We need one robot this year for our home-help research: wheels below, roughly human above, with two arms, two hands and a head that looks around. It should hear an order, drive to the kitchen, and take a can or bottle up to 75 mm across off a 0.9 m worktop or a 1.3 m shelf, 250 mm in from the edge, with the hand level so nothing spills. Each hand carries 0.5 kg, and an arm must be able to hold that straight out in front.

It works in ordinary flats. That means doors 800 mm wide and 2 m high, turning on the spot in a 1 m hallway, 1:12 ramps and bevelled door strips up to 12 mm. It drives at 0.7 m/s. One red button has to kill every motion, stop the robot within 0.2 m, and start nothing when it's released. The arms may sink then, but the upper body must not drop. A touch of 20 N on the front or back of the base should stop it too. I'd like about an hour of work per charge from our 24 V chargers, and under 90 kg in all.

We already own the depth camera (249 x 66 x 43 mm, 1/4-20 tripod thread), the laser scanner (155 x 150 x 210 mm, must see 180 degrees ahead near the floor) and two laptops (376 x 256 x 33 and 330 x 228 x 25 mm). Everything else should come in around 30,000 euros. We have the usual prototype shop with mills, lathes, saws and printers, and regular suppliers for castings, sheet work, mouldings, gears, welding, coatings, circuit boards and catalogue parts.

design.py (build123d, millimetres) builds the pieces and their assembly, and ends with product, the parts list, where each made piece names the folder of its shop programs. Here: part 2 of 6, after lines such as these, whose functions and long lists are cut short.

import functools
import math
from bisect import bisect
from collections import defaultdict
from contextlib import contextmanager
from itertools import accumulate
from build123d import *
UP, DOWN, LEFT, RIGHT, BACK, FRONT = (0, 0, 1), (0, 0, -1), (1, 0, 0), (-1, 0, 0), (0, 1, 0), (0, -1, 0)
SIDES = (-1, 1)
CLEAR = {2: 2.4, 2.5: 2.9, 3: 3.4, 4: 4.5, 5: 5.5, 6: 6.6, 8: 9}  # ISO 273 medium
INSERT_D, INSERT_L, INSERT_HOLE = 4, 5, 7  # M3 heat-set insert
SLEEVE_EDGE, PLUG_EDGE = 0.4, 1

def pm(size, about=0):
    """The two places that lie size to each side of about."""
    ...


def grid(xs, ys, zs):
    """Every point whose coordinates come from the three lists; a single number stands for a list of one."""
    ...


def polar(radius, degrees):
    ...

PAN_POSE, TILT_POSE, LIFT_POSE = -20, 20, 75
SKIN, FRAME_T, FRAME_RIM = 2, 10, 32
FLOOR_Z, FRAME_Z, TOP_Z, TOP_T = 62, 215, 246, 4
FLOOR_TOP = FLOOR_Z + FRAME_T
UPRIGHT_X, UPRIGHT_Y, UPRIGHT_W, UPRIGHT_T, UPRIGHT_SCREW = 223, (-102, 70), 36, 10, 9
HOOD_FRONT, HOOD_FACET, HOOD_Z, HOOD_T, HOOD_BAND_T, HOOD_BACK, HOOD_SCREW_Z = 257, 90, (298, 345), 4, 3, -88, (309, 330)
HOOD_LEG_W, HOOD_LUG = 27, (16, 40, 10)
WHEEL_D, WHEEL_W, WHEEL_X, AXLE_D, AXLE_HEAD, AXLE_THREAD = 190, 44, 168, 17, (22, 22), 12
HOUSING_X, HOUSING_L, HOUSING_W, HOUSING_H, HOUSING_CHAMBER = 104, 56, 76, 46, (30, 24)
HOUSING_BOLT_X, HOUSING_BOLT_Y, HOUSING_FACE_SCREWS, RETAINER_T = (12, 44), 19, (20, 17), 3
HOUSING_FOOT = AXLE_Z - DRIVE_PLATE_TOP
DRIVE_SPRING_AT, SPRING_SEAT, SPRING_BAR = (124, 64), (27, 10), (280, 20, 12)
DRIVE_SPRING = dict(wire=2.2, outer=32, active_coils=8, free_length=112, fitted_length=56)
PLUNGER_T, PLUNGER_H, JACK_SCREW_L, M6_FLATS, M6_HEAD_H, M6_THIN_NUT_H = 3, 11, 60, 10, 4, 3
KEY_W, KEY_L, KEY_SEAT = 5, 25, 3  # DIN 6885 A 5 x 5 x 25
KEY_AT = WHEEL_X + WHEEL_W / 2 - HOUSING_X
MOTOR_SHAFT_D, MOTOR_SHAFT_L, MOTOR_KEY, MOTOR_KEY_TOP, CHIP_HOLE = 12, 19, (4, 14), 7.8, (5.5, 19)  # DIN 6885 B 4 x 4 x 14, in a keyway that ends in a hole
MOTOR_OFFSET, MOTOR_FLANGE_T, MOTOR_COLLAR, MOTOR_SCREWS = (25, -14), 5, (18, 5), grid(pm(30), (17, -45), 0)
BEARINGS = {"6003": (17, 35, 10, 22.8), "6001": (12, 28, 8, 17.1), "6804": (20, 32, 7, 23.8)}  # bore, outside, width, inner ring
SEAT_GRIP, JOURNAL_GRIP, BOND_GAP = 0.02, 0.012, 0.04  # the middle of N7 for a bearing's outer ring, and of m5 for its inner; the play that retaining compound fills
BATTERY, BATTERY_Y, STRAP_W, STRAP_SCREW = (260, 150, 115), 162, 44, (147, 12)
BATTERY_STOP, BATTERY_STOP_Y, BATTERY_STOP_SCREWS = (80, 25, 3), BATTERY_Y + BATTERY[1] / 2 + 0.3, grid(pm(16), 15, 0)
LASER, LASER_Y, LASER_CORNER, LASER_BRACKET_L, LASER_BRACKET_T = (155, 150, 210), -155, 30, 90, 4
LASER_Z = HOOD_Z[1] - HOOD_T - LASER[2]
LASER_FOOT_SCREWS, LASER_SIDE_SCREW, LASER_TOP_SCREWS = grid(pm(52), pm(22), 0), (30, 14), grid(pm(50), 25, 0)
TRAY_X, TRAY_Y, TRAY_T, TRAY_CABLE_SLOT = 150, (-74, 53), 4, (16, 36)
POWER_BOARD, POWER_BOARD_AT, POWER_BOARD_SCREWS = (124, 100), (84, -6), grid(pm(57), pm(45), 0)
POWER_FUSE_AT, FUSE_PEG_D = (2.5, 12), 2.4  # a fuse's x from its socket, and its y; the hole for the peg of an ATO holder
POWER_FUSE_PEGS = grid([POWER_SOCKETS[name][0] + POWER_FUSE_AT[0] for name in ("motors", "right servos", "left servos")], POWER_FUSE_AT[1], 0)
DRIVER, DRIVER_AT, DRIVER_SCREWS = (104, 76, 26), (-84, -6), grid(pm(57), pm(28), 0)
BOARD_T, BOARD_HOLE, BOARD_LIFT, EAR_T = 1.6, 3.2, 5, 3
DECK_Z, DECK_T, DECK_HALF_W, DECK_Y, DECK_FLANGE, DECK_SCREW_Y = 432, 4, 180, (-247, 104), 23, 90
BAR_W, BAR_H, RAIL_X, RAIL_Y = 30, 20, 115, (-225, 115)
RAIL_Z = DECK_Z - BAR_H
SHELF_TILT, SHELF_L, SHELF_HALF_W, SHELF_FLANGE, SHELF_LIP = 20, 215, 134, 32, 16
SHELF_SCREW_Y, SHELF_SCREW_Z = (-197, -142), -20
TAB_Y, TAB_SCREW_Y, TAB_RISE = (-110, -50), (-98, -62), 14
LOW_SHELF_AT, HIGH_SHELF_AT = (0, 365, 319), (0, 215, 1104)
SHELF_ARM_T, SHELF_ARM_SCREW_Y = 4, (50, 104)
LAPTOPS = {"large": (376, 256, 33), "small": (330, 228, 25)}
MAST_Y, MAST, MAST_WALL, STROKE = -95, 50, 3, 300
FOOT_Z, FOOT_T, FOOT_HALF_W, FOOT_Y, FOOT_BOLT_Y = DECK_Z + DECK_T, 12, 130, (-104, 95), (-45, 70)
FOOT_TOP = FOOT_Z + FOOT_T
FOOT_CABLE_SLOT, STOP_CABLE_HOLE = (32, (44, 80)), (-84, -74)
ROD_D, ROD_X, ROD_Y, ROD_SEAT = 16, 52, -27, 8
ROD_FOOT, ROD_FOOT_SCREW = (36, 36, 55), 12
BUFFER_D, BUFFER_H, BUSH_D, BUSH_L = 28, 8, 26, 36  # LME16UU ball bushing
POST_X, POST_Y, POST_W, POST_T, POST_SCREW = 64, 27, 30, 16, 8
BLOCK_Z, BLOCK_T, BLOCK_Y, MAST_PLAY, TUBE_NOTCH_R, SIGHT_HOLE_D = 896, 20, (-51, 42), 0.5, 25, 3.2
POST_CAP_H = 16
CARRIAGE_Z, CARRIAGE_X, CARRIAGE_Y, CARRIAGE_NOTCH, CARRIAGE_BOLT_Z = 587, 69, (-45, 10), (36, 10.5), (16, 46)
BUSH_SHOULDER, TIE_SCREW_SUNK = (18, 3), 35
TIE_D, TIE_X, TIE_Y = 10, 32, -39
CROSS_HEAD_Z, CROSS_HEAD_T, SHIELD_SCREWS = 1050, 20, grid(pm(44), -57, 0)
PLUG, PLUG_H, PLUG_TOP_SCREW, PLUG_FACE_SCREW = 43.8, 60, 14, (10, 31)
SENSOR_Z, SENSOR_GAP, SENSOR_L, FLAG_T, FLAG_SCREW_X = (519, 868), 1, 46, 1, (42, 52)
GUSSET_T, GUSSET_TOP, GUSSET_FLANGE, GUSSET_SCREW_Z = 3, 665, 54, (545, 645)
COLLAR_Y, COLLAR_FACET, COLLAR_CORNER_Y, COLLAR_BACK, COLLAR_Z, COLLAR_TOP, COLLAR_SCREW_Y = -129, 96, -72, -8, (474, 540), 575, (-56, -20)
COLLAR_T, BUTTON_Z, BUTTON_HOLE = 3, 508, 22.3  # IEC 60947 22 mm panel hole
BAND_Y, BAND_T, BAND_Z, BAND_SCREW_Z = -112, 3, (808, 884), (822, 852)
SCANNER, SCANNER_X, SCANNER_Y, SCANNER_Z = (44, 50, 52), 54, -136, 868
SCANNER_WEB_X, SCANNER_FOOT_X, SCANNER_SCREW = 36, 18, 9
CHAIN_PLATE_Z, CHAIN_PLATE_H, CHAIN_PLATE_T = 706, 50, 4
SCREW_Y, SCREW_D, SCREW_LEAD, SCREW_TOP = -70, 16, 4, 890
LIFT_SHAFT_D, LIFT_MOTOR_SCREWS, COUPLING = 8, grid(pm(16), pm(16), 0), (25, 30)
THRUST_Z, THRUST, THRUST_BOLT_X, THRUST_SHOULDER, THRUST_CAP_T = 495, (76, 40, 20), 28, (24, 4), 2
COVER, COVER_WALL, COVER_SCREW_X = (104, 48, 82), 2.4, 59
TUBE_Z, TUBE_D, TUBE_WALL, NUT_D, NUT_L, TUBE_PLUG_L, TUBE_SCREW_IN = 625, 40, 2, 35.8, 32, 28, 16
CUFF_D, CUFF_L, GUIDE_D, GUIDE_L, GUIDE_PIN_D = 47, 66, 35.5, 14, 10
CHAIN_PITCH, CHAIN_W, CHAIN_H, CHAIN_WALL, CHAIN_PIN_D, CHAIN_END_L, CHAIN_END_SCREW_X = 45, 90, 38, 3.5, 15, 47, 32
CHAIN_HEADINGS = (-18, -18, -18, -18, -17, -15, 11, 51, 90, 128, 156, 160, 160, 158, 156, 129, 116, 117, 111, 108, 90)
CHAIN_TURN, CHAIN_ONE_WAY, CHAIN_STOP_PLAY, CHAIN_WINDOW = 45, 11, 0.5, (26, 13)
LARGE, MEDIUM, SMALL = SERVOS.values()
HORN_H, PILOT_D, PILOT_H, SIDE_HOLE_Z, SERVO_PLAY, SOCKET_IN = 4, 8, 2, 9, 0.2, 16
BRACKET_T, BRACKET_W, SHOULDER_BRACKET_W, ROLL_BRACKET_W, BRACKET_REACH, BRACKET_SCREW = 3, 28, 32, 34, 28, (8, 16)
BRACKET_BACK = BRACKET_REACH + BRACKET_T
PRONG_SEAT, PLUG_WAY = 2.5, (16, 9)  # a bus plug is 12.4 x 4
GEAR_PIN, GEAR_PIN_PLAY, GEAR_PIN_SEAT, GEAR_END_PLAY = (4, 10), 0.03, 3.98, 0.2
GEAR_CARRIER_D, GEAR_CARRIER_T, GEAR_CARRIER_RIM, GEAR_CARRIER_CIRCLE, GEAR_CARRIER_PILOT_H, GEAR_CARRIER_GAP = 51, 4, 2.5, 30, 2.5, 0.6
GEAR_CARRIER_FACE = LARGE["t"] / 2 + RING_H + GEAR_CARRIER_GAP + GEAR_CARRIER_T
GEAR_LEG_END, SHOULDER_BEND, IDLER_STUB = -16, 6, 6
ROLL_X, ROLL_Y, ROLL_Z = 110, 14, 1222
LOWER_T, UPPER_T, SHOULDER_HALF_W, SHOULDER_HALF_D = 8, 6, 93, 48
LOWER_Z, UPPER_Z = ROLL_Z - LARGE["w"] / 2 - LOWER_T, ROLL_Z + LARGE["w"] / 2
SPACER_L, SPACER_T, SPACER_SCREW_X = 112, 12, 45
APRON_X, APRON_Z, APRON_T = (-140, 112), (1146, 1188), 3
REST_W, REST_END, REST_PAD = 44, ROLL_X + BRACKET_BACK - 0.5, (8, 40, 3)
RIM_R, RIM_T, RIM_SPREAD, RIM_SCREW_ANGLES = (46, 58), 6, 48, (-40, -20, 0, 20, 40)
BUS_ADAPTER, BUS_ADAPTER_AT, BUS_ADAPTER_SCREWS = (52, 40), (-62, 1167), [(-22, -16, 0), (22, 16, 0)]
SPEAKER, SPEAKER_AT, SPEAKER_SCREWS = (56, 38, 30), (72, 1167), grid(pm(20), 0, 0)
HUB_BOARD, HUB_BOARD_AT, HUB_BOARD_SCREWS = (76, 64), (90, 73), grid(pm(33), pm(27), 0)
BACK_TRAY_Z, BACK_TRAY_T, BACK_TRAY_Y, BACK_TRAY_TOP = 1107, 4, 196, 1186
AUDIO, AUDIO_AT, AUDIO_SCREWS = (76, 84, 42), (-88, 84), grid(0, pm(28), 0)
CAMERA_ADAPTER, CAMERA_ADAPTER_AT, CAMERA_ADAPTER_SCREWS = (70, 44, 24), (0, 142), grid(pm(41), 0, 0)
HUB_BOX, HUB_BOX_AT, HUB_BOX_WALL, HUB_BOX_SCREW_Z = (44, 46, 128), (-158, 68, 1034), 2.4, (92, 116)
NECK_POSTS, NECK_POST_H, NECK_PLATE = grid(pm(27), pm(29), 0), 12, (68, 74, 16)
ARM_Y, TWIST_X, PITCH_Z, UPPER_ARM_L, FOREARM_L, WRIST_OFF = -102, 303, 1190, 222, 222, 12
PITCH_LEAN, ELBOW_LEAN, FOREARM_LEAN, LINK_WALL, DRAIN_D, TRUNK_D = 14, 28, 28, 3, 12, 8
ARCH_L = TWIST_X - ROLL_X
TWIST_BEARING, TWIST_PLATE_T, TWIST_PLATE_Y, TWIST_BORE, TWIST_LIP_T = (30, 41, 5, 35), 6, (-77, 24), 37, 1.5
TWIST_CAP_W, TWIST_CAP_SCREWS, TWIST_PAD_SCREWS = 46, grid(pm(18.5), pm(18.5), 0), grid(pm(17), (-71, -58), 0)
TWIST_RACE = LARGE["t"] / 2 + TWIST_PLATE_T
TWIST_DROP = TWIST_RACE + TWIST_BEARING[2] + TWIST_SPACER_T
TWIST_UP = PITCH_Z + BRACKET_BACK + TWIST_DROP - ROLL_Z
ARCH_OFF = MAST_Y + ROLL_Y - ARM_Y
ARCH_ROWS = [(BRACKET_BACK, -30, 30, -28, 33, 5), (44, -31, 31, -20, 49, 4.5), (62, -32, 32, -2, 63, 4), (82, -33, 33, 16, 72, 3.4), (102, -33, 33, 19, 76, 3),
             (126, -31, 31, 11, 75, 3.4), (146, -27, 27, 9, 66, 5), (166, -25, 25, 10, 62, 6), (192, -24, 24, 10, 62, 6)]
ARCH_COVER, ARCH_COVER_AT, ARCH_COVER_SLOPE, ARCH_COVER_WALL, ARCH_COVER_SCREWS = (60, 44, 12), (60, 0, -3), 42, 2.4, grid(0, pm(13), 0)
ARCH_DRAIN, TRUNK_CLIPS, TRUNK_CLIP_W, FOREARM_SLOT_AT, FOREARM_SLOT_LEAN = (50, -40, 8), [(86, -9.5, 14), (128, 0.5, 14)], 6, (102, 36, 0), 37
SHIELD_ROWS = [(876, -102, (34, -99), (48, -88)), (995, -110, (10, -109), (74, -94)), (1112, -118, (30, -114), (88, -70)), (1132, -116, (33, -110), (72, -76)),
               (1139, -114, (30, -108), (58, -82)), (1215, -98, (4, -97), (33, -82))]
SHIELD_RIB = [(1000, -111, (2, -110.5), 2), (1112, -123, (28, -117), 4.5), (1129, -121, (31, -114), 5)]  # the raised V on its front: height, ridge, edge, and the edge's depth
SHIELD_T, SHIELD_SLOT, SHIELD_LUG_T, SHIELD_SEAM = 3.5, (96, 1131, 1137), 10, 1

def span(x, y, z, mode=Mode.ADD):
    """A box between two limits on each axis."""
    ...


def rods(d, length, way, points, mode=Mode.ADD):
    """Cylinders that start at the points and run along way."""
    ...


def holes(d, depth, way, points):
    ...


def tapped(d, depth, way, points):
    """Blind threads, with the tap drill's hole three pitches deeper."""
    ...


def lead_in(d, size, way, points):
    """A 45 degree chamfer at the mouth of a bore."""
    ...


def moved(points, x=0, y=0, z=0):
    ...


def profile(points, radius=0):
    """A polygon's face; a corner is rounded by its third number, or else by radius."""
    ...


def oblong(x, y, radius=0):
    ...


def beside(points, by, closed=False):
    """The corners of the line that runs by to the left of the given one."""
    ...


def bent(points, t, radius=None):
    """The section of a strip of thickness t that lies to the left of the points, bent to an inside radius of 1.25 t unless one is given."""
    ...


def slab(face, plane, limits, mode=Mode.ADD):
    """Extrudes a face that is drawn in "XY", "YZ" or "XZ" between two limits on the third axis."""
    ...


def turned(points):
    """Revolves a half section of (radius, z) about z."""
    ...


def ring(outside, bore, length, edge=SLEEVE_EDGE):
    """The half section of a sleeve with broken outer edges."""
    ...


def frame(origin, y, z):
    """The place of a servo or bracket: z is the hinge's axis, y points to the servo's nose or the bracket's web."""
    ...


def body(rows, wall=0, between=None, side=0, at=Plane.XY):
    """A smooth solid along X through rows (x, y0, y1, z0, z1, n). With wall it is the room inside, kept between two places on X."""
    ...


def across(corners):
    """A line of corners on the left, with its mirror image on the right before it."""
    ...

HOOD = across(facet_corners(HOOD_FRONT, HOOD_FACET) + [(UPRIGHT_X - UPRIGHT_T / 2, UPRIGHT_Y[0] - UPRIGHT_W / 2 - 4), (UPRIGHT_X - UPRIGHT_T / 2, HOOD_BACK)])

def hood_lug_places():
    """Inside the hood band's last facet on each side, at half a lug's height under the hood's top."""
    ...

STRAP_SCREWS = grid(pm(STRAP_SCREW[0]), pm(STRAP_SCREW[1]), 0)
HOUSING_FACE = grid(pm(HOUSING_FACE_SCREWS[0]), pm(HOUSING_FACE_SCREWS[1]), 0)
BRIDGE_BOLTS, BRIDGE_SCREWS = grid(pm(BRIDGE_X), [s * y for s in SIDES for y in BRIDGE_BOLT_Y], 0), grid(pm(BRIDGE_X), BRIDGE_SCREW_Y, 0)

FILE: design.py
def make_hood_band():
    """A leg at each end stands on the top plate, and ends the laser's slot."""
    corner, before = Vector(HOOD[-2]), Vector(HOOD[-3])
    leg = across([tuple(corner + (before - corner).normalized() * HOOD_LEG_W)[:2], *HOOD[-2:]])
    with BuildPart() as band:
        slab(bent(HOOD, HOOD_BAND_T), "XY", (0, HOOD_Z[1] - HOOD_Z[0]))
        for line in (leg[:3], leg[3:]):
            slab(bent(line, HOOD_BAND_T), "XY", (TOP_Z + TOP_T - HOOD_Z[0], 0))
        holes(CLEAR[4], 2 * UPRIGHT_X, LEFT, grid(-UPRIGHT_X, UPRIGHT_Y[0], [z - HOOD_Z[0] for z in HOOD_SCREW_Z]))
        with Locations(*[Pos(0, 0, -HOOD_Z[0]) * place for place in hood_lug_places()]):
            holes(CLEAR[4], HOOD_BAND_T, UP, [(0, 0, 0)])
    return band.part


def make_hood_lug():
    """Screwed inside the hood band; a corner of the hood's top lies on it"""
    w, h, t = HOOD_LUG
    with BuildPart() as lug:
        span(pm(w / 2), pm(h / 2), (-t, 0))
        holes(4, t, DOWN, [(0, 0, 0)])
    return lug.part


def make_hood_top():
    with BuildPart() as plate:
        slab(profile(beside(HOOD, HOOD_BAND_T + 0.6), 4), "XY", (0, HOOD_T))
        holes(CLEAR[5], HOOD_T, UP, moved(LASER_TOP_SCREWS, y=LASER_Y))
    return plate.part


def make_laser_bracket():
    w, rise = LASER[0] / 2 + LASER_BRACKET_T, LASER_Z - FLOOR_TOP + LASER_SIDE_SCREW[1]
    with BuildPart() as bracket:
        slab(bent([(-w, rise + 12), (-w, 0), (w, 0), (w, rise + 12)], LASER_BRACKET_T), "XZ", pm(LASER_BRACKET_L / 2))
        holes(4, LASER_BRACKET_T, UP, LASER_FOOT_SCREWS)
        holes(CLEAR[6], 2 * w, LEFT, grid(-w, pm(LASER_SIDE_SCREW[0]), rise))
    return bracket.part


def make_battery_strap():
    """A hoop under which the battery slides in from the rear, as far as the hooked arm"""
    w, d, h, foot = BATTERY[0] / 2 + 0.5, BATTERY[1] / 2 + 0.3, BATTERY[2] + 0.5, STRAP_SCREW[0] + 9
    with BuildPart() as strap:
        slab(bent([(-foot, 0), (-w, 0), (-w, h), (w, h), (w, 0), (foot, 0)], 2), "XZ", pm(STRAP_W / 2))
        slab(bent([(-d, h - 24), (-d, h), (0, h)], 2), "YZ", pm(STRAP_W / 2))
        holes(CLEAR[5], 2, UP, STRAP_SCREWS)
    return strap.part


def make_battery_stop():
    """Shuts the battery in. With three rear bumpers off, its two thumb screws free the battery, which slides off its dock and out"""
    length, leg, t = BATTERY_STOP
    with BuildPart() as angle:
        span(pm(length / 2), (0, leg), (0, t))
        span(pm(length / 2), (0, t), (0, leg))
        holes(CLEAR[5], t, UP, BATTERY_STOP_SCREWS)
    return angle.part


def make_electronics_tray():
    """Lies on the bridges, over the wheel motors"""
    with BuildPart() as tray:
        slab(oblong(pm(TRAY_X), TRAY_Y, 5), "XY", (0, TRAY_T))
        slab(oblong(*map(pm, TRAY_CABLE_SLOT), 6), "XY", (0, TRAY_T), Mode.SUBTRACT)
        holes(CLEAR[5], TRAY_T, UP, BRIDGE_SCREWS)
        holes(3, TRAY_T, UP, moved(POWER_BOARD_SCREWS, *POWER_BOARD_AT) + moved(DRIVER_SCREWS, *DRIVER_AT))
    return tray.part


def make_power_board():
    """Fuses, the stop circuit and the sockets of both 24 V rails, under the left hatch"""
    with BuildPart() as board:
        slab(oblong(pm(POWER_BOARD[0] / 2), pm(POWER_BOARD[1] / 2)), "XY", (0, BOARD_T))
        holes(BOARD_HOLE, BOARD_T, UP, POWER_BOARD_SCREWS)
        holes(FUSE_PEG_D, BOARD_T, UP, POWER_FUSE_PEGS)
    return board.part


def make_drive_housing():
    """The axle lies along z, and y is up. Two 6003 bearings sit in one 35 N7 bore"""
    with BuildPart() as housing:
        span(pm(HOUSING_W / 2), (-HOUSING_FOOT, HOUSING_H / 2), (0, HOUSING_L))
        holes(HOUSING_CHAMBER[0], HOUSING_L, UP, [(0, 0, 0)])
        holes(BEARINGS["6003"][1] - SEAT_GRIP, HOUSING_L - HOUSING_CHAMBER[1], DOWN, [(0, 0, HOUSING_L)])
        lead_in(BEARINGS["6003"][1] - SEAT_GRIP, 0.5, DOWN, [(0, 0, HOUSING_L)])
        tapped(5, 12, UP, MOTOR_SCREWS)
        tapped(4, 10, DOWN, moved(HOUSING_FACE, z=HOUSING_L))
        tapped(6, 12, BACK, grid(pm(HOUSING_BOLT_Y), -HOUSING_FOOT, HOUSING_BOLT_X))
    return housing.part


def make_bearing_retainer():
    with BuildPart() as plate:
        slab(oblong(pm(27), pm(HOUSING_H / 2 - 0.5), 3), "XY", (0, RETAINER_T))
        holes(HOUSING_CHAMBER[0], RETAINER_T, UP, [(0, 0, 0)])
        holes(CLEAR[4], RETAINER_T, UP, HOUSING_FACE)
    return plate.part


AXLE_START, AXLE_END = HOUSING_CHAMBER[1] - AXLE_HEAD[1], WHEEL_X + WHEEL_W - HOUSING_X - 0.5
AXLE_SECTION = [(0, AXLE_START), (AXLE_HEAD[0] / 2 - 0.5, AXLE_START), (AXLE_HEAD[0] / 2, AXLE_START + 0.5), (AXLE_HEAD[0] / 2, HOUSING_CHAMBER[1]), (AXLE_D / 2, HOUSING_CHAMBER[1]),
                (AXLE_D / 2, AXLE_END - 1), (AXLE_D / 2 - 1, AXLE_END), (0, AXLE_END)]


def make_axle():
    """Its head takes the gearmotor's keyed shaft, and a second key drives the wheel"""
    with BuildPart() as axle:
        turned(AXLE_SECTION)
        holes(MOTOR_SHAFT_D, MOTOR_SHAFT_L, UP, [(0, 0, AXLE_START)])
        holes(MOTOR_SHAFT_D - 0.2, MOTOR_SHAFT_L + 1, UP, [(0, 0, AXLE_START)])
        holes(CHIP_HOLE[0], AXLE_HEAD[0] / 2, RIGHT, [(AXLE_HEAD[0] / 2, 0, CHIP_HOLE[1])])
        span((0, MOTOR_KEY_TOP), pm(MOTOR_KEY[0] / 2), (AXLE_START, CHIP_HOLE[1]), Mode.SUBTRACT)
        tapped(6, AXLE_THREAD, DOWN, [(0, 0, AXLE_END)])
        slab(oblong(pm(KEY_W / 2), pm(KEY_L / 2, KEY_AT), KEY_W / 2), "XZ", (AXLE_D / 2 - KEY_SEAT, AXLE_D), Mode.SUBTRACT)
    return axle.part


def spacer(outside, bore, length):
    with BuildPart() as sleeve:
        turned(ring(outside, bore, length))
    return sleeve.part


def make_bearing_spacer():
    """Between the inner rings"""
    return spacer(AXLE_HEAD[0], AXLE_D + 0.2, HOUSING_L - HOUSING_CHAMBER[1] - 2 * BEARINGS["6003"][2])


def make_wheel_spacer():
    return spacer(AXLE_HEAD[0], AXLE_D + 0.2, WHEEL_X - HOUSING_X - HOUSING_L)


def make_spring_seat():
    """Centres the top of a drive spring"""
    return spacer(SPRING_SEAT[0], 5, SPRING_SEAT[1])


PLUNGER_SECTION = [(3, 0), (DRIVE_SPRING["outer"] / 2, 0), (DRIVE_SPRING["outer"] / 2, PLUNGER_T), (SPRING_SEAT[0] / 2, PLUNGER_T), (SPRING_SEAT[0] / 2, PLUNGER_H - PLUG_EDGE),
                   (SPRING_SEAT[0] / 2 - PLUG_EDGE, PLUNGER_H), (3, PLUNGER_H)]


def make_spring_plunger():
    """Locked on the tip of a jack screw; a drive spring stands on its flange"""
    with BuildPart() as plunger:
        turned(PLUNGER_SECTION)
    return plunger.part


def make_top_plate_post():
    return spacer(12, CLEAR[5], TOP_Z - FRAME_Z - FRAME_T)


def shelf_place(at):
    return Pos(*at) * Rot(-SHELF_TILT, 0, 0)


def on_shelf(at, y, z):
    """Where a point of the shelf whose lip is at at lies, as (y, z)."""
    return tuple((shelf_place(at) * Pos(0, y, z)).position)[1:]


def make_laptop_shelf():
    """The origin is on top, where the laptop meets the lip."""
    w, relief = SHELF_HALF_W + 2, 5
    with BuildPart() as shelf:
        slab(bent([(w, -SHELF_FLANGE), (w, 0), (-w, 0), (-w, -SHELF_FLANGE)], 2), "XZ", (-SHELF_L, -relief))
        slab(bent([(-2 * relief, -2), (4.5, -2), (4.5, SHELF_LIP)], 2), "YZ", pm(w - 12))
        for x in pm(58):
            slab(oblong(pm(42, x), (-SHELF_L + 35, -40), 12), "XY", (-2, 0), Mode.SUBTRACT)  # air for the laptop's fan
        holes(CLEAR[4], 2 * w, LEFT, grid(-w, SHELF_SCREW_Y + TAB_SCREW_Y, SHELF_SCREW_Z))
    return shelf.part


def laptop_tab(laptop):
    """A Z on a shelf's flange that keeps the laptop from sliding off sideways; y = 0 is its middle"""
    flange, side, middle = SHELF_HALF_W + 2, laptop[0] / 2 + 1, sum(TAB_Y) / 2
    with BuildPart() as tab:
        slab(bent([(side + 2, TAB_RISE), (side + 2, -4), (flange + 2, -4), (flange + 2, -SHELF_FLANGE)][::-1], 2), "XZ", [y - middle for y in TAB_Y])
        holes(CLEAR[4], 2, LEFT, grid(flange, [y - middle for y in TAB_SCREW_Y], SHELF_SCREW_Z))
    return tab.part


def make_large_laptop_tab():
    return laptop_tab(LAPTOPS["large"])


def make_small_laptop_tab():
    return laptop_tab(LAPTOPS["small"])


def make_shelf_arm():
    """Drawn in the robot's y and z"""
    tip, root = SHELF_SCREW_Y[1] + 14, -SHELF_L - 36
    with BuildPart() as arm:
        slab(profile([(40, RAIL_Z + 1), (40, DECK_Z - 1), (RAIL_Y[1] - 1, DECK_Z - 1), on_shelf(LOW_SHELF_AT, root - 9, -6), on_shelf(LOW_SHELF_AT, tip, -6),
                      on_shelf(LOW_SHELF_AT, tip, -34), on_shelf(LOW_SHELF_AT, root - 26, -34), (90, RAIL_Z + 1)], 4), "XY", (0, SHELF_ARM_T))
        holes(CLEAR[5], SHELF_ARM_T, UP, grid(SHELF_ARM_SCREW_Y, RAIL_Z + BAR_H / 2, 0))
        holes(4, SHELF_ARM_T, UP, moved([on_shelf(LOW_SHELF_AT, y, SHELF_SCREW_Z) for y in SHELF_SCREW_Y]))
    return arm.part


# ---- Column and lift ----

POST_SCREWS = grid(pm(POST_X), pm(POST_SCREW, POST_Y), 0)
ROD_FOOT_SCREWS = [(ROD_FOOT_SCREW, ROD_FOOT_SCREW, 0), (-ROD_FOOT_SCREW, -ROD_FOOT_SCREW, 0)]
RODS, TIES = grid(pm(ROD_X), ROD_Y, 0), grid(pm(TIE_X), TIE_Y, 0)
POST_FACE = POST_X + POST_T / 2
CARRIAGE_H = BUSH_SHOULDER[1] + 2 * BUSH_L
PLUG_TOP_SCREWS = grid(pm(PLUG_TOP_SCREW), pm(PLUG_TOP_SCREW), 0)
TOP_PLUG_Z = LOWER_Z - PLUG_H


def make_foot_plate():
    with BuildPart() as plate:
        slab(profile(across([(72, FOOT_Y[0]), (FOOT_HALF_W, COLLAR_CORNER_Y + 6), (FOOT_HALF_W, FOOT_Y[1])]), 5), "XY", (0, FOOT_T))
        holes(CLEAR[8], FOOT_T, UP, grid(pm(RAIL_X), FOOT_BOLT_Y, 0))
        holes(CLEAR[6], FOOT_T, UP, POST_SCREWS + [p for x, y, _ in RODS for p in moved(ROD_FOOT_SCREWS, x, y)])
        slab(oblong(pm(FOOT_CABLE_SLOT[0]), FOOT_CABLE_SLOT[1], 12), "XY", (0, FOOT_T), Mode.SUBTRACT)
        holes(12, FOOT_T, UP, moved([STOP_CABLE_HOLE]))
        holes(16, FOOT_T, UP, [(0, SCREW_Y, 0)])
        holes(CLEAR[4], FOOT_T, UP, moved(LIFT_MOTOR_SCREWS, y=SCREW_Y))
        holes(6, FOOT_T, UP, grid(pm(THRUST_BOLT_X), SCREW_Y, 0))
        holes(4, FOOT_T, UP, grid(pm(COVER_SCREW_X), SCREW_Y, 0))
        for s in SIDES:
            tapped(4, 10, (-s, 0, 0), grid(s * FOOT_HALF_W, COLLAR_SCREW_Y, FOOT_T / 2))
    return plate.part


def make_rod_foot():
    """Its screws are tightened with the carriage run down, which sets the rod parallel to its fellow."""
    w, d, h = ROD_FOOT
    with BuildPart() as foot:
        span(pm(w / 2), pm(d / 2), (0, h))
        holes(ROD_D, h, UP, [(0, 0, 0)])
        lead_in(ROD_D, 0.5, DOWN, [(0, 0, h)])
        tapped(6, 14, UP, ROD_FOOT_SCREWS)
        holes(6, d / 2, FRONT, [(0, d / 2, h - 14)])
    return foot.part


def make_column_post():
    height = BLOCK_Z - FOOT_TOP
    with BuildPart() as bar:
        span(pm(POST_T / 2), pm(POST_W / 2), (0, height))
        tapped(6, 15, UP, grid(0, pm(POST_SCREW), 0))
        tapped(6, 17, DOWN, grid(0, pm(POST_SCREW), height))
        holes(5, POST_T, LEFT, grid(-POST_T / 2, 0, [z - FOOT_TOP for z in GUSSET_SCREW_Z + BAND_SCREW_Z]))
        holes(8, POST_W, FRONT, grid(0, POST_W / 2, [z - FOOT_TOP for z in SENSOR_Z]))  # M8 x 1 for the limit switches
        tapped(5, 12, FRONT, grid(0, POST_W / 2, pm(CHAIN_PLATE_H / 2 - 10, CHAIN_PLATE_Z - FOOT_TOP)))
    return bar.part

def make_left_gusset():
    """Stands on the foot plate against the post's outer face, which is x = 0."""
    top, ends = GUSSET_TOP - FOOT_TOP, (FOOT_BOLT_Y[0] - 13, FOOT_Y[1] - 6)
    with BuildPart() as gusset:
        slab(bent([(0, top), (0, 0), (GUSSET_FLANGE, 0)], GUSSET_T), "XZ", ends)
        slab(profile([(ends[0], -1), (ends[1], -1), (ends[1], 24, 8), (POST_Y + 14, top, 8), (POST_Y - 14, top, 6), (POST_Y - 14, 84, 6), (ends[0], 66, 8)]), "YZ", (-1, GUSSET_FLANGE + 1), Mode.INTERSECT)
        holes(CLEAR[8], GUSSET_T, UP, grid(RAIL_X - POST_FACE, FOOT_BOLT_Y, 0))
        holes(CLEAR[5], GUSSET_T, LEFT, grid(0, POST_Y, [z - FOOT_TOP for z in GUSSET_SCREW_Z]))
    return gusset.part


def make_right_gusset():
    left = make_left_gusset()
    with BuildPart() as gusset:
        add(left)
        mirror(about=Plane.YZ, mode=Mode.REPLACE)
    return gusset.part


def make_collar():
    """A band round the column's foot that carries the stop button, on a leg at each side."""
    x, leg = FOOT_HALF_W + COLLAR_T, COLLAR_CORNER_Y + 8
    with BuildPart() as collar:
        slab(bent(across([(COLLAR_FACET / 2, COLLAR_Y), (x, COLLAR_CORNER_Y), (x, COLLAR_BACK)]), COLLAR_T), "XY", (COLLAR_Z[0] - FOOT_Z, COLLAR_Z[1] - FOOT_Z))
        for s in SIDES:
            slab(oblong((leg, COLLAR_BACK), (0.5, COLLAR_TOP - FOOT_Z), 4), "YZ", (s * FOOT_HALF_W, s * x))
        holes(CLEAR[4], 2 * x, LEFT, grid(-x, COLLAR_SCREW_Y, FOOT_T / 2))
        holes(BUTTON_HOLE, COLLAR_T, BACK, [(0, COLLAR_Y, BUTTON_Z - FOOT_Z)])
    return collar.part


def make_waist_band():
    x = POST_FACE + BAND_T
    with BuildPart() as band:
        slab(bent(across([(x, BAND_Y), (x, POST_Y + POST_W / 2)]), BAND_T), "XY", (0, BAND_Z[1] - BAND_Z[0]))
        holes(CLEAR[5], 2 * x, LEFT, grid(-x, POST_Y, [z - BAND_Z[0] for z in BAND_SCREW_Z]))
        holes(3, BAND_T, BACK, grid(SCANNER_FOOT_X, BAND_Y, pm(SCANNER_SCREW, SCANNER_Z - BAND_Z[0])))
    return band.part


def make_scanner_bracket():
    """A Z from the band's front, where y = 0, to the scanner's back."""
    t, reach = BAND_T, SCANNER_Y - BAND_Y
    with BuildPart() as bracket:
        slab(bent([(SCANNER_X + 18, reach + t), (SCANNER_WEB_X, reach + t), (SCANNER_WEB_X, 0), (SCANNER_FOOT_X - 14, 0)], t), "XY", pm(20))
        holes(CLEAR[3], t, FRONT, grid(SCANNER_FOOT_X, 0, pm(SCANNER_SCREW)))
        holes(CLEAR[3], t, BACK, grid(SCANNER_X, reach, pm(SCANNER_SCREW)))
    return bracket.part


def make_chain_plate():
    with BuildPart() as plate:
        slab(oblong(pm(POST_FACE), pm(CHAIN_PLATE_H / 2), 3), "XY", (0, CHAIN_PLATE_T))
        holes(CLEAR[5], CHAIN_PLATE_T, UP, grid(pm(POST_X), pm(CHAIN_PLATE_H / 2 - 10), 0))
        holes(CLEAR[4], CHAIN_PLATE_T, UP, grid(pm(CHAIN_END_SCREW_X), 0, 0))
    return plate.part


TOP_BLOCK = [(-POST_FACE, BLOCK_Y[0]), (POST_FACE, BLOCK_Y[0]), (POST_FACE, BLOCK_Y[1]), (-POST_FACE, BLOCK_Y[1])]
MAST_CORNERS = grid(pm(MAST / 2 - 1.5), pm(MAST / 2 - 1.5), 0)


def mast_window(t):
    """A square way for the mast, with its corners drilled out."""
    span(pm(MAST / 2 + MAST_PLAY), pm(MAST / 2 + MAST_PLAY), (0, t), Mode.SUBTRACT)
    holes(10, t, UP, MAST_CORNERS)


def make_top_block():
    """Joins posts and rods, and guides the mast."""
    with BuildPart() as block:
        slab(profile(TOP_BLOCK, 4), "XY", (0, BLOCK_T))
        mast_window(BLOCK_T)
        holes(2 * TUBE_NOTCH_R, BLOCK_T, UP, [(0, SCREW_Y, 0)])
        holes(ROD_D, ROD_SEAT, UP, RODS)
        holes(CLEAR[6], BLOCK_T, UP, RODS + POST_SCREWS)
        holes(TIE_D + 2, BLOCK_T, UP, TIES)
        for s in SIDES:  # shows that the rod is home
            holes(SIGHT_HOLE_D, POST_FACE - ROD_X - ROD_D / 2 + 1, (-s, 0, 0), [(s * POST_FACE, ROD_Y, ROD_SEAT - SIGHT_HOLE_D)])
    return block.part


def make_post_cap():
    """Spreads the force of a post's screws on the acetal top block."""
    with BuildPart() as cap:
        span(pm(POST_T / 2), pm(POST_W / 2), (0, POST_CAP_H))
        holes(CLEAR[6], POST_CAP_H, UP, grid(0, pm(POST_SCREW), 0))
    return cap.part


def make_carriage():
    """One block, so that its two bores lie as far apart as the rods' seats. In each, two LME16UU bushings are bonded down on a shoulder.
    The mast is bolted to the notch's face, and finds its place sideways in the top block."""
    (x, r), (front, back) = CARRIAGE_NOTCH, CARRIAGE_Y
    bolts = grid(0, front, [LOW_PLUG_Z - CARRIAGE_Z + z for z in CARRIAGE_BOLT_Z])
    with BuildPart() as block:
        slab(profile(across([(CARRIAGE_X, front), (CARRIAGE_X, back), (x, back), (x, -MAST / 2, r)]), 1), "XY", (0, CARRIAGE_H))
        holes(BUSH_SHOULDER[0], CARRIAGE_H, UP, RODS)
        holes(BUSH_D + BOND_GAP, 2 * BUSH_L, DOWN, moved(RODS, z=CARRIAGE_H))
        lead_in(BUSH_D + BOND_GAP, 0.5, DOWN, moved(RODS, z=CARRIAGE_H))
        holes(CLEAR[5], CARRIAGE_H, UP, TIES)
        holes(9, TIE_SCREW_SUNK, UP, TIES)
        holes(CLEAR[6], -MAST / 2 - front, BACK, bolts)
        holes(11, 7, BACK, bolts)
        tapped(3, 7, FRONT, grid(FLAG_SCREW_X, back, CARRIAGE_H / 2))
    return block.part


SENSOR_Y = CARRIAGE_Y[1] + FLAG_T + SENSOR_GAP


def make_switch_flag():
    """Steel for the limit switches to sense; each edge reaches its switch at that end of the stroke"""
    middle = CARRIAGE_Z + CARRIAGE_H / 2 - LIFT_POSE
    with BuildPart() as flag:
        slab(oblong((CARRIAGE_NOTCH[0] + 1, CARRIAGE_X), (SENSOR_Z[0] - middle, SENSOR_Z[1] - STROKE - middle), 2), "XZ", (0, FLAG_T))
        holes(CLEAR[3], FLAG_T, BACK, grid(FLAG_SCREW_X, 0, 0))
    return flag.part


LOW_PLUG_Z = CARRIAGE_Z + (CARRIAGE_H - sum(CARRIAGE_BOLT_Z)) / 2


def make_mast():
    height = LOWER_Z - CARRIAGE_Z
    with BuildPart() as mast:
        span(pm(MAST / 2), pm(MAST / 2), (0, height))
        span(pm(MAST / 2 - MAST_WALL), pm(MAST / 2 - MAST_WALL), (0, height), Mode.SUBTRACT)
        holes(CLEAR[6], MAST_WALL, BACK, grid(0, -MAST / 2, [LOW_PLUG_Z - CARRIAGE_Z + z for z in CARRIAGE_BOLT_Z]))
        holes(CLEAR[6], MAST, LEFT, grid(-MAST / 2, 0, [TOP_PLUG_Z - CARRIAGE_Z + z for z in CARRIAGE_BOLT_Z]))
        holes(CLEAR[5], MAST, BACK, grid(pm(PLUG_FACE_SCREW[0]), -MAST / 2, height - PLUG_H + PLUG_FACE_SCREW[1]))
    return mast.part


def make_mast_plug():
    """Gives each end of the mast its threads"""
    with BuildPart() as plug:
        slab(oblong(pm(PLUG / 2), pm(PLUG / 2), 3), "XY", (0, PLUG_H))
        holes(6, PLUG, LEFT, grid(-PLUG / 2, 0, CARRIAGE_BOLT_Z))
        holes(5, PLUG, BACK, grid(pm(PLUG_FACE_SCREW[0]), -PLUG / 2, PLUG_FACE_SCREW[1]))
        tapped(5, 14, DOWN, moved(PLUG_TOP_SCREWS, z=PLUG_H))
    return plug.part


TIE_L = CROSS_HEAD_Z - CARRIAGE_Z - CARRIAGE_H


def make_tie_rod():
    with BuildPart() as rod:
        rods(TIE_D, TIE_L, UP, [(0, 0, 0)])
        tapped(5, 13, UP, [(0, 0, 0)])
        tapped(5, 13, DOWN, [(0, 0, TIE_L)])
    return rod.part


CROSS_HEAD = across([(22, SCREW_Y - 22), (72, -46), (72, 10), (38, 35)])


def make_cross_head():
    """The push tube lifts it, and it lifts the carriage by the tie rods."""
    with BuildPart() as head:
        slab(profile(CROSS_HEAD, 5), "XY", (0, CROSS_HEAD_T))
        mast_window(CROSS_HEAD_T)
        holes(CLEAR[5], CROSS_HEAD_T, UP, TIES)
        holes(CLEAR[8], CROSS_HEAD_T, UP, [(0, SCREW_Y, 0)])
        holes(4, CROSS_HEAD_T, UP, SHIELD_SCREWS)
    return head.part


def make_thrust_block():
    """Two 6001 bearings sit on a shoulder in one 28 N7 bore"""
    w, d, h = THRUST
    with BuildPart() as block:
        span(pm(w / 2), pm(d / 2), (0, h))
        holes(THRUST_SHOULDER[0], h, UP, [(0, 0, 0)])
        holes(BEARINGS["6001"][1] - SEAT_GRIP, h - THRUST_SHOULDER[1], DOWN, [(0, 0, h)])
        lead_in(BEARINGS["6001"][1] - SEAT_GRIP, 0.5, DOWN, [(0, 0, h)])
        holes(CLEAR[6], h, UP, grid(pm(THRUST_BOLT_X), 0, 0))
    return block.part


def make_thrust_post():
    return spacer(14, CLEAR[6], THRUST_Z - FOOT_TOP)


def make_nut_spacer():
    """Leads the lock nut's force past the shoulder to the inner ring"""
    return spacer(16.5, 12.2, THRUST_SHOULDER[1] + 1)


def make_thrust_cap():
    with BuildPart() as cap:
        slab(oblong(pm(THRUST[0] / 2), pm(THRUST[1] / 2), 3), "XY", (0, THRUST_CAP_T))
        holes(THRUST_SHOULDER[0], THRUST_CAP_T, UP, [(0, 0, 0)])
        holes(CLEAR[6], THRUST_CAP_T, UP, grid(pm(THRUST_BOLT_X), 0, 0))
    return cap.part


def make_drive_cover():
    w, d, h = COVER
    with BuildPart() as cover:
        slab(oblong(pm(w / 2), pm(d / 2), 6), "XY", (0, h))
        fillet(cover.edges().group_by(Axis.Z)[-1], 4)
        slab(oblong(pm(COVER_SCREW_X + 7), pm(9), 4), "XY", (0, 4))
        slab(oblong(pm(w / 2 - COVER_WALL), pm(d / 2 - COVER_WALL), 4), "XY", (0, h - COVER_WALL), Mode.SUBTRACT)
        holes(NUT_D + 2, h, UP, [(0, 0, 0)])
        holes(CLEAR[4], 4, UP, grid(pm(COVER_SCREW_X), 0, 0))
    return cover.part


TUBE_L = CROSS_HEAD_Z - TUBE_Z


def make_push_tube():
    with BuildPart() as tube:
        rods(TUBE_D, TUBE_L, UP, [(0, 0, 0)])
        holes(TUBE_D - 2 * TUBE_WALL, TUBE_L, UP, [(0, 0, 0)])
        holes(CLEAR[5], TUBE_D, LEFT, grid(-TUBE_D / 2, 0, (TUBE_SCREW_IN, TUBE_L - TUBE_SCREW_IN)))
    return tube.part


def make_tube_cuff():
    """Backs the tube where the nut's screws pass through it."""
    with BuildPart() as cuff:
        turned(ring(CUFF_D, TUBE_D + 0.3, CUFF_L, PLUG_EDGE))
        holes(CLEAR[5], CUFF_D, LEFT, [(-CUFF_D / 2, 0, TUBE_SCREW_IN)])
    return cuff.part


def make_tube_plug():
    with BuildPart() as plug:
        turned(ring(NUT_D, 8, TUBE_PLUG_L, PLUG_EDGE))
        for s in SIDES:
            tapped(5, 9, (-s, 0, 0), [(s * NUT_D / 2, 0, TUBE_PLUG_L - TUBE_SCREW_IN)])
    return plug.part


def make_guide_bush():
    """The lead screw's floating upper bearing, which runs in the push tube"""
    with BuildPart() as bush:
        turned(ring(GUIDE_D, GUIDE_PIN_D + 0.1, GUIDE_L, PLUG_EDGE))
    return bush.part


def make_chest_shield():
    """A faceted shell with a raised V under its slot; its two lugs lie on the cross head. z is the robot's."""
    def wall(z, ridge, crease, edge, limits=(0, SHIELD_T)):
        line = across([crease, edge])
        line.insert(2, (0, ridge))
        return Pos(0, 0, z) * profile([(x, y + limits[0]) for x, y in line] + [(x, y + limits[1]) for x, y in line[::-1]])

    seat = CROSS_HEAD_Z + CROSS_HEAD_T
    with BuildPart() as shield:
        loft([wall(*row) for row in SHIELD_ROWS], ruled=True)
        loft([Pos(0, 0, z) * profile([(-x, y), (0, ridge), (x, y), (x, y + deep), (0, y + deep - x / 7), (-x, y + deep)]) for z, ridge, (x, y), deep in SHIELD_RIB], ruled=True)
        extrude(wall(*SHIELD_ROWS[1], (-SHIELD_T, SHIELD_SEAM)), amount=SHIELD_SEAM, dir=DOWN, mode=Mode.SUBTRACT)
        for s in SIDES:
            slab(profile([(s * 26, -108.5), (s * 58, -90.5), (s * 58, -49), (s * 38, -49), (s * 26, -70)]), "XY", (seat, seat + SHIELD_LUG_T))
        holes(CLEAR[4], SHIELD_LUG_T, UP, moved(SHIELD_SCREWS, z=seat))
        slab(oblong(pm(SHIELD_SLOT[0] / 2), SHIELD_SLOT[1:], 2), "XZ", (-130, -50), Mode.SUBTRACT)
    return shield.part


# ---- Shoulder frame ----

ROLL_CASE_SCREWS = [(s * (ROLL_X + y), ROLL_Y + f * LARGE["t"] / 2 + z, 0) for s in SIDES for f in SIDES for y, z in zip(LARGE["hole_y"], pm(SIDE_HOLE_Z))]
SPACER_Y = pm(SHOULDER_HALF_D - SPACER_T / 2, ROLL_Y)
SPACER_SCREWS = grid(pm(SPACER_SCREW_X), SPACER_Y, 0)
ROLL_SOCKETS = grid(pm(ROLL_X - LARGE["tail"] + SOCKET_IN), pm(LARGE["t"] / 2, ROLL_Y), 0)
RIM_SCREWS = [(*polar(sum(RIM_R) / 2, angle - 90), 0) for angle in RIM_SCREW_ANGLES]
PAN_CASE_SCREWS = grid(pm(MEDIUM["hole_x"]), -MEDIUM["hole_y"][1], 0)


def shoulder_outline():
    return oblong(pm(SHOULDER_HALF_W), pm(SHOULDER_HALF_D, ROLL_Y), 3)


def make_lower_shoulder_plate():
    """On each of its two tongues a roll bracket comes to rest, which holds the hanging arm without power."""
    with BuildPart() as plate:
        slab(shoulder_outline(), "XY", (0, LOWER_T))
        slab(oblong(pm(REST_END), pm(REST_W / 2, ROLL_Y), 2), "XY", (0, LOWER_T))
        holes(CLEAR[5], LOWER_T, UP, PLUG_TOP_SCREWS)
        lead_in(CLEAR[5], 3.05, DOWN, moved(PLUG_TOP_SCREWS, z=LOWER_T))
        holes(CLEAR[2.5], LOWER_T, UP, ROLL_CASE_SCREWS + PAN_CASE_SCREWS)
        holes(CLEAR[4], LOWER_T, UP, SPACER_SCREWS)
        for x in pm(42):
            slab(oblong(pm(11, x), (-16, 42), 6), "XY", (0, LOWER_T), Mode.SUBTRACT)  # the way to the pan servo's socket
        for x, y, _ in ROLL_SOCKETS:
            slab(oblong(pm(PLUG_WAY[0] / 2, x), pm(PLUG_WAY[1] / 2, y), 2), "XY", (0, LOWER_T), Mode.SUBTRACT)
    return plate.part


def make_upper_shoulder_plate():
    with BuildPart() as plate:
        slab(shoulder_outline(), "XY", (0, UPPER_T))
        rods(2 * RIM_R[1], UPPER_T, UP, [(0, 0, 0)])
        slab(oblong(pm(MEDIUM["w"] / 2 + 0.4), (-MEDIUM["nose"] - 3, MEDIUM["tail"] + 0.4), 1), "XY", (0, UPPER_T), Mode.SUBTRACT)
        holes(CLEAR[2.5], UPPER_T, UP, ROLL_CASE_SCREWS)
        holes(CLEAR[4], UPPER_T, UP, SPACER_SCREWS)
        holes(4, UPPER_T, UP, NECK_POSTS + RIM_SCREWS)
    return plate.part


def make_neck_rim():
    """Stiffens the upper shoulder plate's round front."""
    with BuildPart() as rim:
        rods(2 * RIM_R[1], RIM_T, UP, [(0, 0, 0)])
        holes(2 * RIM_R[0], RIM_T, UP, [(0, 0, 0)])
        slab(profile([(0, 0), *(polar(2 * RIM_R[1], angle - 90) for angle in pm(RIM_SPREAD))]), "XY", (0, RIM_T), Mode.INTERSECT)
        holes(CLEAR[4], RIM_T, UP, RIM_SCREWS)
    return rim.part


def make_shoulder_spacer():
    with BuildPart() as bar:
        span(pm(SPACER_L / 2), pm(SPACER_T / 2), (0, LARGE["w"]))
        tapped(4, 12, UP, grid(pm(SPACER_SCREW_X), 0, 0))
        tapped(4, 12, DOWN, grid(pm(SPACER_SCREW_X), 0, LARGE["w"]))
    return bar.part


def make_apron():
    """The plate across the mast's front that carries the bus adapter and the loudspeaker; drawn in the robot's x and z."""
    with BuildPart() as plate:
        slab(oblong(APRON_X, APRON_Z, 3), "XY", (0, APRON_T))
        holes(CLEAR[5], APRON_T, UP, grid(pm(PLUG_FACE_SCREW[0]), TOP_PLUG_Z + PLUG_FACE_SCREW[1], 0))
        holes(3, APRON_T, UP, moved(BUS_ADAPTER_SCREWS, *BUS_ADAPTER_AT))
        holes(CLEAR[3], APRON_T, UP, moved(SPEAKER_SCREWS, *SPEAKER_AT))
    return plate.part


def make_servo_hub():
    """One for each side: feeds 14.8 V to the arm's eight servos and one of the neck's, each through a fuse of its own, and joins their data pair"""
    with BuildPart() as board:
        slab(oblong(pm(HUB_BOARD[0] / 2), pm(HUB_BOARD[1] / 2)), "XY", (0, BOARD_T))
        holes(BOARD_HOLE, BOARD_T, UP, HUB_BOARD_SCREWS)
    return board.part


def chain_pivots():
    """The chain's pivots as (y, z) of the robot."""
    pivots = [(MAST_Y + POST_Y + POST_W / 2 + CHAIN_PLATE_T + CHAIN_END_L, CHAIN_PLATE_Z)]
    for heading in CHAIN_HEADINGS:
        dy, dz = polar(CHAIN_PITCH, heading)
        pivots.append((pivots[-1][0] + dy, pivots[-1][1] + dz))
    return pivots


CHAIN_PIVOTS = chain_pivots()
CHAIN_TOP_Y = CHAIN_PIVOTS[-1][0] - MAST_Y
HIGH_SHELF_SCREWS = [(y - MAST_Y, z - BACK_TRAY_Z) for y, z in (on_shelf(HIGH_SHELF_AT, y, SHELF_SCREW_Z) for y in SHELF_SCREW_Y)]


def make_back_tray():
    """Hangs on the mast's back, and carries the chain's end, the upper shelf, the servo hubs and the USB boxes"""
    t, w, start = BACK_TRAY_T, SHELF_HALF_W, MAST / 2 + 12
    slope = [(y - MAST_Y, z - BACK_TRAY_Z) for y, z in (on_shelf(HIGH_SHELF_AT, y, -8) for y in (-SHELF_L + 6, SHELF_SCREW_Y[1] + 30))]
    with BuildPart() as tray:
        slab(bent([(-w, 80), (-w, 0), (w, 0), (w, 80)], t), "XZ", (start, BACK_TRAY_Y))
        slab(profile([(start, -1), (slope[1][0], -1), slope[1], (*slope[0], 6), (start, slope[0][1], 6)]), "YZ", pm(w + 1), Mode.INTERSECT)
        slab(bent([(MAST / 2, BACK_TRAY_TOP - BACK_TRAY_Z), (MAST / 2, 0), (start + 5, 0)], t), "YZ", pm(60))
        holes(CLEAR[5], t, BACK, grid(pm(PLUG_FACE_SCREW[0]), MAST / 2, TOP_PLUG_Z + PLUG_FACE_SCREW[1] - BACK_TRAY_Z))
        slab(oblong(pm(CHAIN_WINDOW[0]), pm(CHAIN_WINDOW[1], CHAIN_TOP_Y), 5), "XY", (0, t), Mode.SUBTRACT)
        holes(CLEAR[4], t, UP, grid(pm(CHAIN_END_SCREW_X), CHAIN_TOP_Y, 0))
        holes(CLEAR[4], t, UP, moved(AUDIO_SCREWS, *AUDIO_AT))
        lead_in(CLEAR[4], 2.3, DOWN, moved(AUDIO_SCREWS, *AUDIO_AT, t))
        holes(3, t, UP, [p for x in pm(HUB_BOARD_AT[0]) for p in moved(HUB_BOARD_SCREWS, x, HUB_BOARD_AT[1])] + moved(CAMERA_ADAPTER_SCREWS, *CAMERA_ADAPTER_AT))
        holes(4, 2 * w, LEFT, [(-w, y, z) for y, z in HIGH_SHELF_SCREWS])
        holes(4, t, LEFT, grid(-w, HUB_BOX_AT[1], [HUB_BOX_AT[2] + z - BACK_TRAY_Z for z in HUB_BOX_SCREW_Z]))
    return tray.part


def make_hub_box():
    """An open, slotted holster for the USB hub."""
    w, d, h = HUB_BOX
    pad = -HUB_BOX_AT[0] - w / 2 - SHELF_HALF_W
    with BuildPart() as box:
        slab(oblong(pm(w / 2), pm(d / 2), 4), "XY", (0, h))
        rods(14, pad, LEFT, grid(w / 2, 0, HUB_BOX_SCREW_Z))
        slab(oblong(pm(w / 2 - HUB_BOX_WALL), pm(d / 2 - HUB_BOX_WALL), 2), "XY", (HUB_BOX_WALL, h), Mode.SUBTRACT)
        for z in ((8, 46), (54, 78), (84, 123)):
            slab(oblong(pm(8), z, 6), "YZ", (-w, 0), Mode.SUBTRACT)
        for z in ((8, 58), (66, 118)):
            slab(oblong(pm(14), z, 7), "XZ", pm(d), Mode.SUBTRACT)
        holes(CLEAR[4], w, LEFT, grid(0, 0, HUB_BOX_SCREW_Z))
    return box.part


# ---- Arms ----

def horn_holes(servo, z=0):
    """Those of the horn's eight holes that are used."""
    return [(*polar(servo["circle"] / 2, angle), z) for angle in servo["used"]]


def horn_face(servo):
    return servo["t"] / 2 + HORN_H


def case_screws(servo, face):
    """The two holes, corner to corner, by which a link holds one flat face of a servo."""
    return [(x * face, y, 0) for x, y in zip(pm(servo["hole_x"]), servo["hole_y"])]


def web_screws(y, off=0):
    return grid(pm(BRACKET_SCREW[0]), y, pm(BRACKET_SCREW[1], off))


def u_bracket(servo, half, width=BRACKET_W):
    """A bracket's web and legs. Each leg's slot finds the horn's pilot, and four screws clock it."""
    out, r, end = half + BRACKET_T, width / 2, -servo["horn"] / 2
    slab(bent([(end, -out), (BRACKET_BACK, -out), (BRACKET_BACK, out), (end, out)], BRACKET_T), "YZ", pm(r))
    slab(profile([(-r, end + 1, 8), (r, end + 1, 8), (r, 2 * BRACKET_BACK), (-r, 2 * BRACKET_BACK)]), "XY", pm(out), Mode.INTERSECT)
    slab(oblong(pm(PILOT_D / 2 + 0.15), (2 * end, PILOT_D / 2 + 0.15), PILOT_D / 2 + 0.15), "XY", pm(out), Mode.SUBTRACT)
    holes(CLEAR[servo["thread"]], 2 * out, UP, horn_holes(servo, -out))


def make_roll_bracket():
    """Spans the pair of roll servos, and carries the arch ahead of its middle. Its web joins their torques in torsion, so it is steel."""
    with BuildPart() as bracket:
        u_bracket(LARGE, LARGE["t"] + HORN_H, ROLL_BRACKET_W)
        holes(CLEAR[3], BRACKET_T, BACK, web_screws(BRACKET_REACH, ARCH_OFF))
    return bracket.part


GEAR_CARRIER_SCREWS = [(*polar(GEAR_CARRIER_CIRCLE / 2, angle), 0) for angle in LARGE["used"]]


def make_shoulder_bracket():
    """Hangs the arm on the twist hub, with one leg on the idler and one on the pitch gear's carrier. Its web takes the whole pitch torque in torsion, so it is high-yield steel."""
    r, low, high = SHOULDER_BRACKET_W / 2, -horn_face(LARGE) - BRACKET_T, GEAR_CARRIER_FACE + BRACKET_T
    legs = [((low, 0), 1 - LARGE["horn"] / 2, PILOT_D), ((0, high), GEAR_LEG_END, GEAR_PIN[0])]  # each leg's side, its end, and the pilot that its slot finds
    with BuildPart() as bracket:
        slab(bent([(legs[0][1], low), (BRACKET_BACK, low), (BRACKET_BACK, high), (legs[1][1], high)], BRACKET_T, SHOULDER_BEND), "YZ", pm(r))
        for side, end, pilot in legs:
            slab(oblong(pm(2 * r), (2 * end, 0)) - oblong(pm(r), (end, BRACKET_REACH), 8), "XY", side, Mode.SUBTRACT)
            slab(oblong(pm(pilot / 2 + 0.15), (2 * end, pilot / 2 + 0.15), pilot / 2 + 0.15), "XY", side, Mode.SUBTRACT)
        holes(CLEAR[2.5], BRACKET_T, UP, horn_holes(LARGE, low))
        holes(CLEAR[3], BRACKET_T, DOWN, moved(GEAR_CARRIER_SCREWS, z=high))
        holes(CLEAR[2.5], BRACKET_T, BACK, [(x, BRACKET_REACH, z) for x, z, _ in horn_holes(LARGE)])
        holes(PILOT_D + 0.3, BRACKET_T, BACK, [(0, BRACKET_REACH, 0)])
    return bracket.part


def make_elbow_bracket():
    with BuildPart() as bracket:
        u_bracket(LARGE, horn_face(LARGE))
        holes(CLEAR[3], BRACKET_T, BACK, web_screws(BRACKET_REACH))
    return bracket.part


def make_wrist_bracket():
    with BuildPart() as bracket:
        u_bracket(MEDIUM, horn_face(MEDIUM))
        holes(CLEAR[3], BRACKET_T, BACK, [(x, y, z * 7 / 8) for x, y, z in web_screws(BRACKET_REACH)])
    return bracket.part


def servo_outline(servo, play=0, corner=3):
    """A servo's case seen from its nose."""
    x, z = servo["w"] / 2 + play, servo["t"] / 2 + play / 2
    return profile([(x - corner, -z), (x, corner - z), (x, z - corner), (x - corner, z), (corner - x, z), (-x, z - corner), (-x, corner - z), (corner - x, -z)])


def servo_socket(servo, place, screws):
    """Cuts a link's end to four prongs round a servo; the powder drains from the link behind its tail."""
    tail, t, far = servo["tail"], servo["t"] / 2, 60
    with BuildPart(mode=Mode.PRIVATE) as room:
        slab(servo_outline(servo, SERVO_PLAY), "XZ", (-tail, far))
        span(pm(far), (-10, far), pm(far))
        slab(profile(across([(11, 2 - tail, 5), (11, -24), (17, 0)])), "XY", pm(far))
        slab(profile([(0, -t + 2), (0, t - 2), (3 - tail, t - 9, 8), (3 - tail, 9 - t, 8)]), "YZ", pm(far))
        rods(DRAIN_D, 22, FRONT, [(0, -tail, 0)])
        for face, points in screws.items():
            rods(CLEAR[2.5], far, (0, 0, face), points)
            rods(5.4, far, (0, 0, face), moved(points, z=face * (servo["t"] / 2 + PRONG_SEAT)))
    add(place * room.part, mode=Mode.SUBTRACT)


TWIST_SEAT = frame((ARCH_L, 0, TWIST_UP), LEFT, DOWN)
PITCH_SEAT = frame((0, 0, 0), (*polar(-1, PITCH_LEAN), 0), UP)
ELBOW_SEAT = frame((UPPER_ARM_L, 0, 0), (*polar(1, -ELBOW_LEAN), 0), UP)
ELBOW_BRACKET = frame((0, 0, 0), (*polar(1, FOREARM_LEAN), 0), UP)
WRIST_SEAT = frame((FOREARM_L, WRIST_OFF, 0), LEFT, FRONT)
BOTH_FACES = {face: case_screws(LARGE, face) for face in SIDES}
IDLER_FACE = {-1: BOTH_FACES[-1]}
TWIST_SCREWS = {-1: grid(pm(LARGE["hole_x"]), LARGE["hole_y"], 0)}
ARCH_INSERTS = [(BRACKET_BACK, z, x) for x, _, z in web_screws(0)]
ARCH_COVER_SEAT = Pos(*ARCH_COVER_AT) * Rot(0, -ARCH_COVER_SLOPE, 0)
FOREARM_SLOT = Pos(*FOREARM_SLOT_AT) * Rot(0, 0, FOREARM_SLOT_LEAN)


def make_arch():
    """The collar bone from the roll bracket to the twist servo, with flat pads under it for the cover and the twist plate; the same piece serves both sides."""
    under, (length, width, _) = LARGE["t"] / 2, ARCH_COVER
    with BuildPart() as arch:
        add(body(ARCH_ROWS))
        add(body(ARCH_ROWS, LINK_WALL, (BRACKET_BACK + INSERT_HOLE + 2, ARCH_L - LARGE["tail"] - 5)), mode=Mode.SUBTRACT)
        with Locations(TWIST_SEAT):
            span(pm(22), (TWIST_PLATE_Y[0], -LARGE["tail"]), (under - INSERT_HOLE - 2, under))
            span(pm(40), (TWIST_PLATE_Y[0] - 1, 40), (under, 2 * under), Mode.SUBTRACT)
            holes(INSERT_D, INSERT_HOLE, DOWN, moved(TWIST_PAD_SCREWS, z=under))
        with Locations(ARCH_COVER_SEAT):
            span(pm(length / 2 - 2), pm(width / 2 - 3), (0, INSERT_HOLE + 2))
            span(pm(length / 2 + 1), pm(40), (-8, 0), Mode.SUBTRACT)
            holes(INSERT_D, INSERT_HOLE, UP, ARCH_COVER_SCREWS)
        servo_socket(LARGE, TWIST_SEAT, TWIST_SCREWS)
        holes(INSERT_D, INSERT_HOLE, LEFT, ARCH_INSERTS)
        holes(5, 80, BACK, [ARCH_DRAIN])
    return arch.part

def make_arch_cover():
    """A channel under the arch that grips the arm's trunk between its bosses; z = 0 lies on the arch."""
    (length, width, depth), wall = ARCH_COVER, ARCH_COVER_WALL
    with BuildPart() as cover:
        slab(profile([(-width / 2, 0), (-width / 2, -depth, 3), (width / 2, -depth, 3), (width / 2, 0)]), "YZ", pm(length / 2))
        span(pm(length / 2), pm(width / 2 - wall), (wall - depth, 0), Mode.SUBTRACT)
        slab(oblong((6, length), pm(TRUNK_D), 3), "XY", (-depth, 0), Mode.SUBTRACT)
        for s in SIDES:
            slab(oblong(pm(5), sorted((s * TRUNK_D / 2, s * (width / 2 - 1))), 2), "XY", (wall - depth, 0))
        holes(CLEAR[3], depth, DOWN, ARCH_COVER_SCREWS)
    return cover.part


def make_twist_plate():
    """Lies under the twist servo and the arch, and leads the bearing's load past the servo. Its screws are tightened last, once the hub has found the horn's pilot"""
    with BuildPart() as plate:
        slab(oblong(pm(TWIST_CAP_W / 2 + 1), TWIST_PLATE_Y, 4), "XY", (0, TWIST_PLATE_T))
        holes(TWIST_BORE, TWIST_PLATE_T, UP, [(0, 0, 0)])
        holes(CLEAR[2.5], TWIST_PLATE_T, UP, TWIST_SCREWS[-1])
        holes(CLEAR[3], TWIST_PLATE_T, UP, TWIST_PAD_SCREWS)
        holes(3, TWIST_PLATE_T, UP, TWIST_CAP_SCREWS)
    return plate.part


def make_twist_cap():
    """Seats the bearing's outer ring in a 41 H7 bore and holds it against the twist plate, which lies on its top"""
    outside, height = TWIST_BEARING[1] + 0.02, TWIST_BEARING[2] + TWIST_LIP_T
    with BuildPart() as cap:
        slab(oblong(pm(TWIST_CAP_W / 2), pm(TWIST_CAP_W / 2), 3), "XY", (0, height))
        holes(TWIST_BORE, height, UP, [(0, 0, 0)])
        holes(outside, TWIST_BEARING[2], DOWN, [(0, 0, height)])
        lead_in(outside, 0.3, DOWN, [(0, 0, height)])
        holes(CLEAR[3], height, UP, TWIST_CAP_SCREWS)
        lead_in(CLEAR[3], 1.75, UP, TWIST_CAP_SCREWS)
    return cap.part


TWIST_HUB_L, TWIST_FLANGE_T = TWIST_DROP - horn_face(LARGE) - 0.2, TWIST_RACE - horn_face(LARGE)
TWIST_JOURNAL_R, TWIST_PILOT_R = (TWIST_BEARING[0] - 0.02) / 2, (PILOT_D - 0.05) / 2
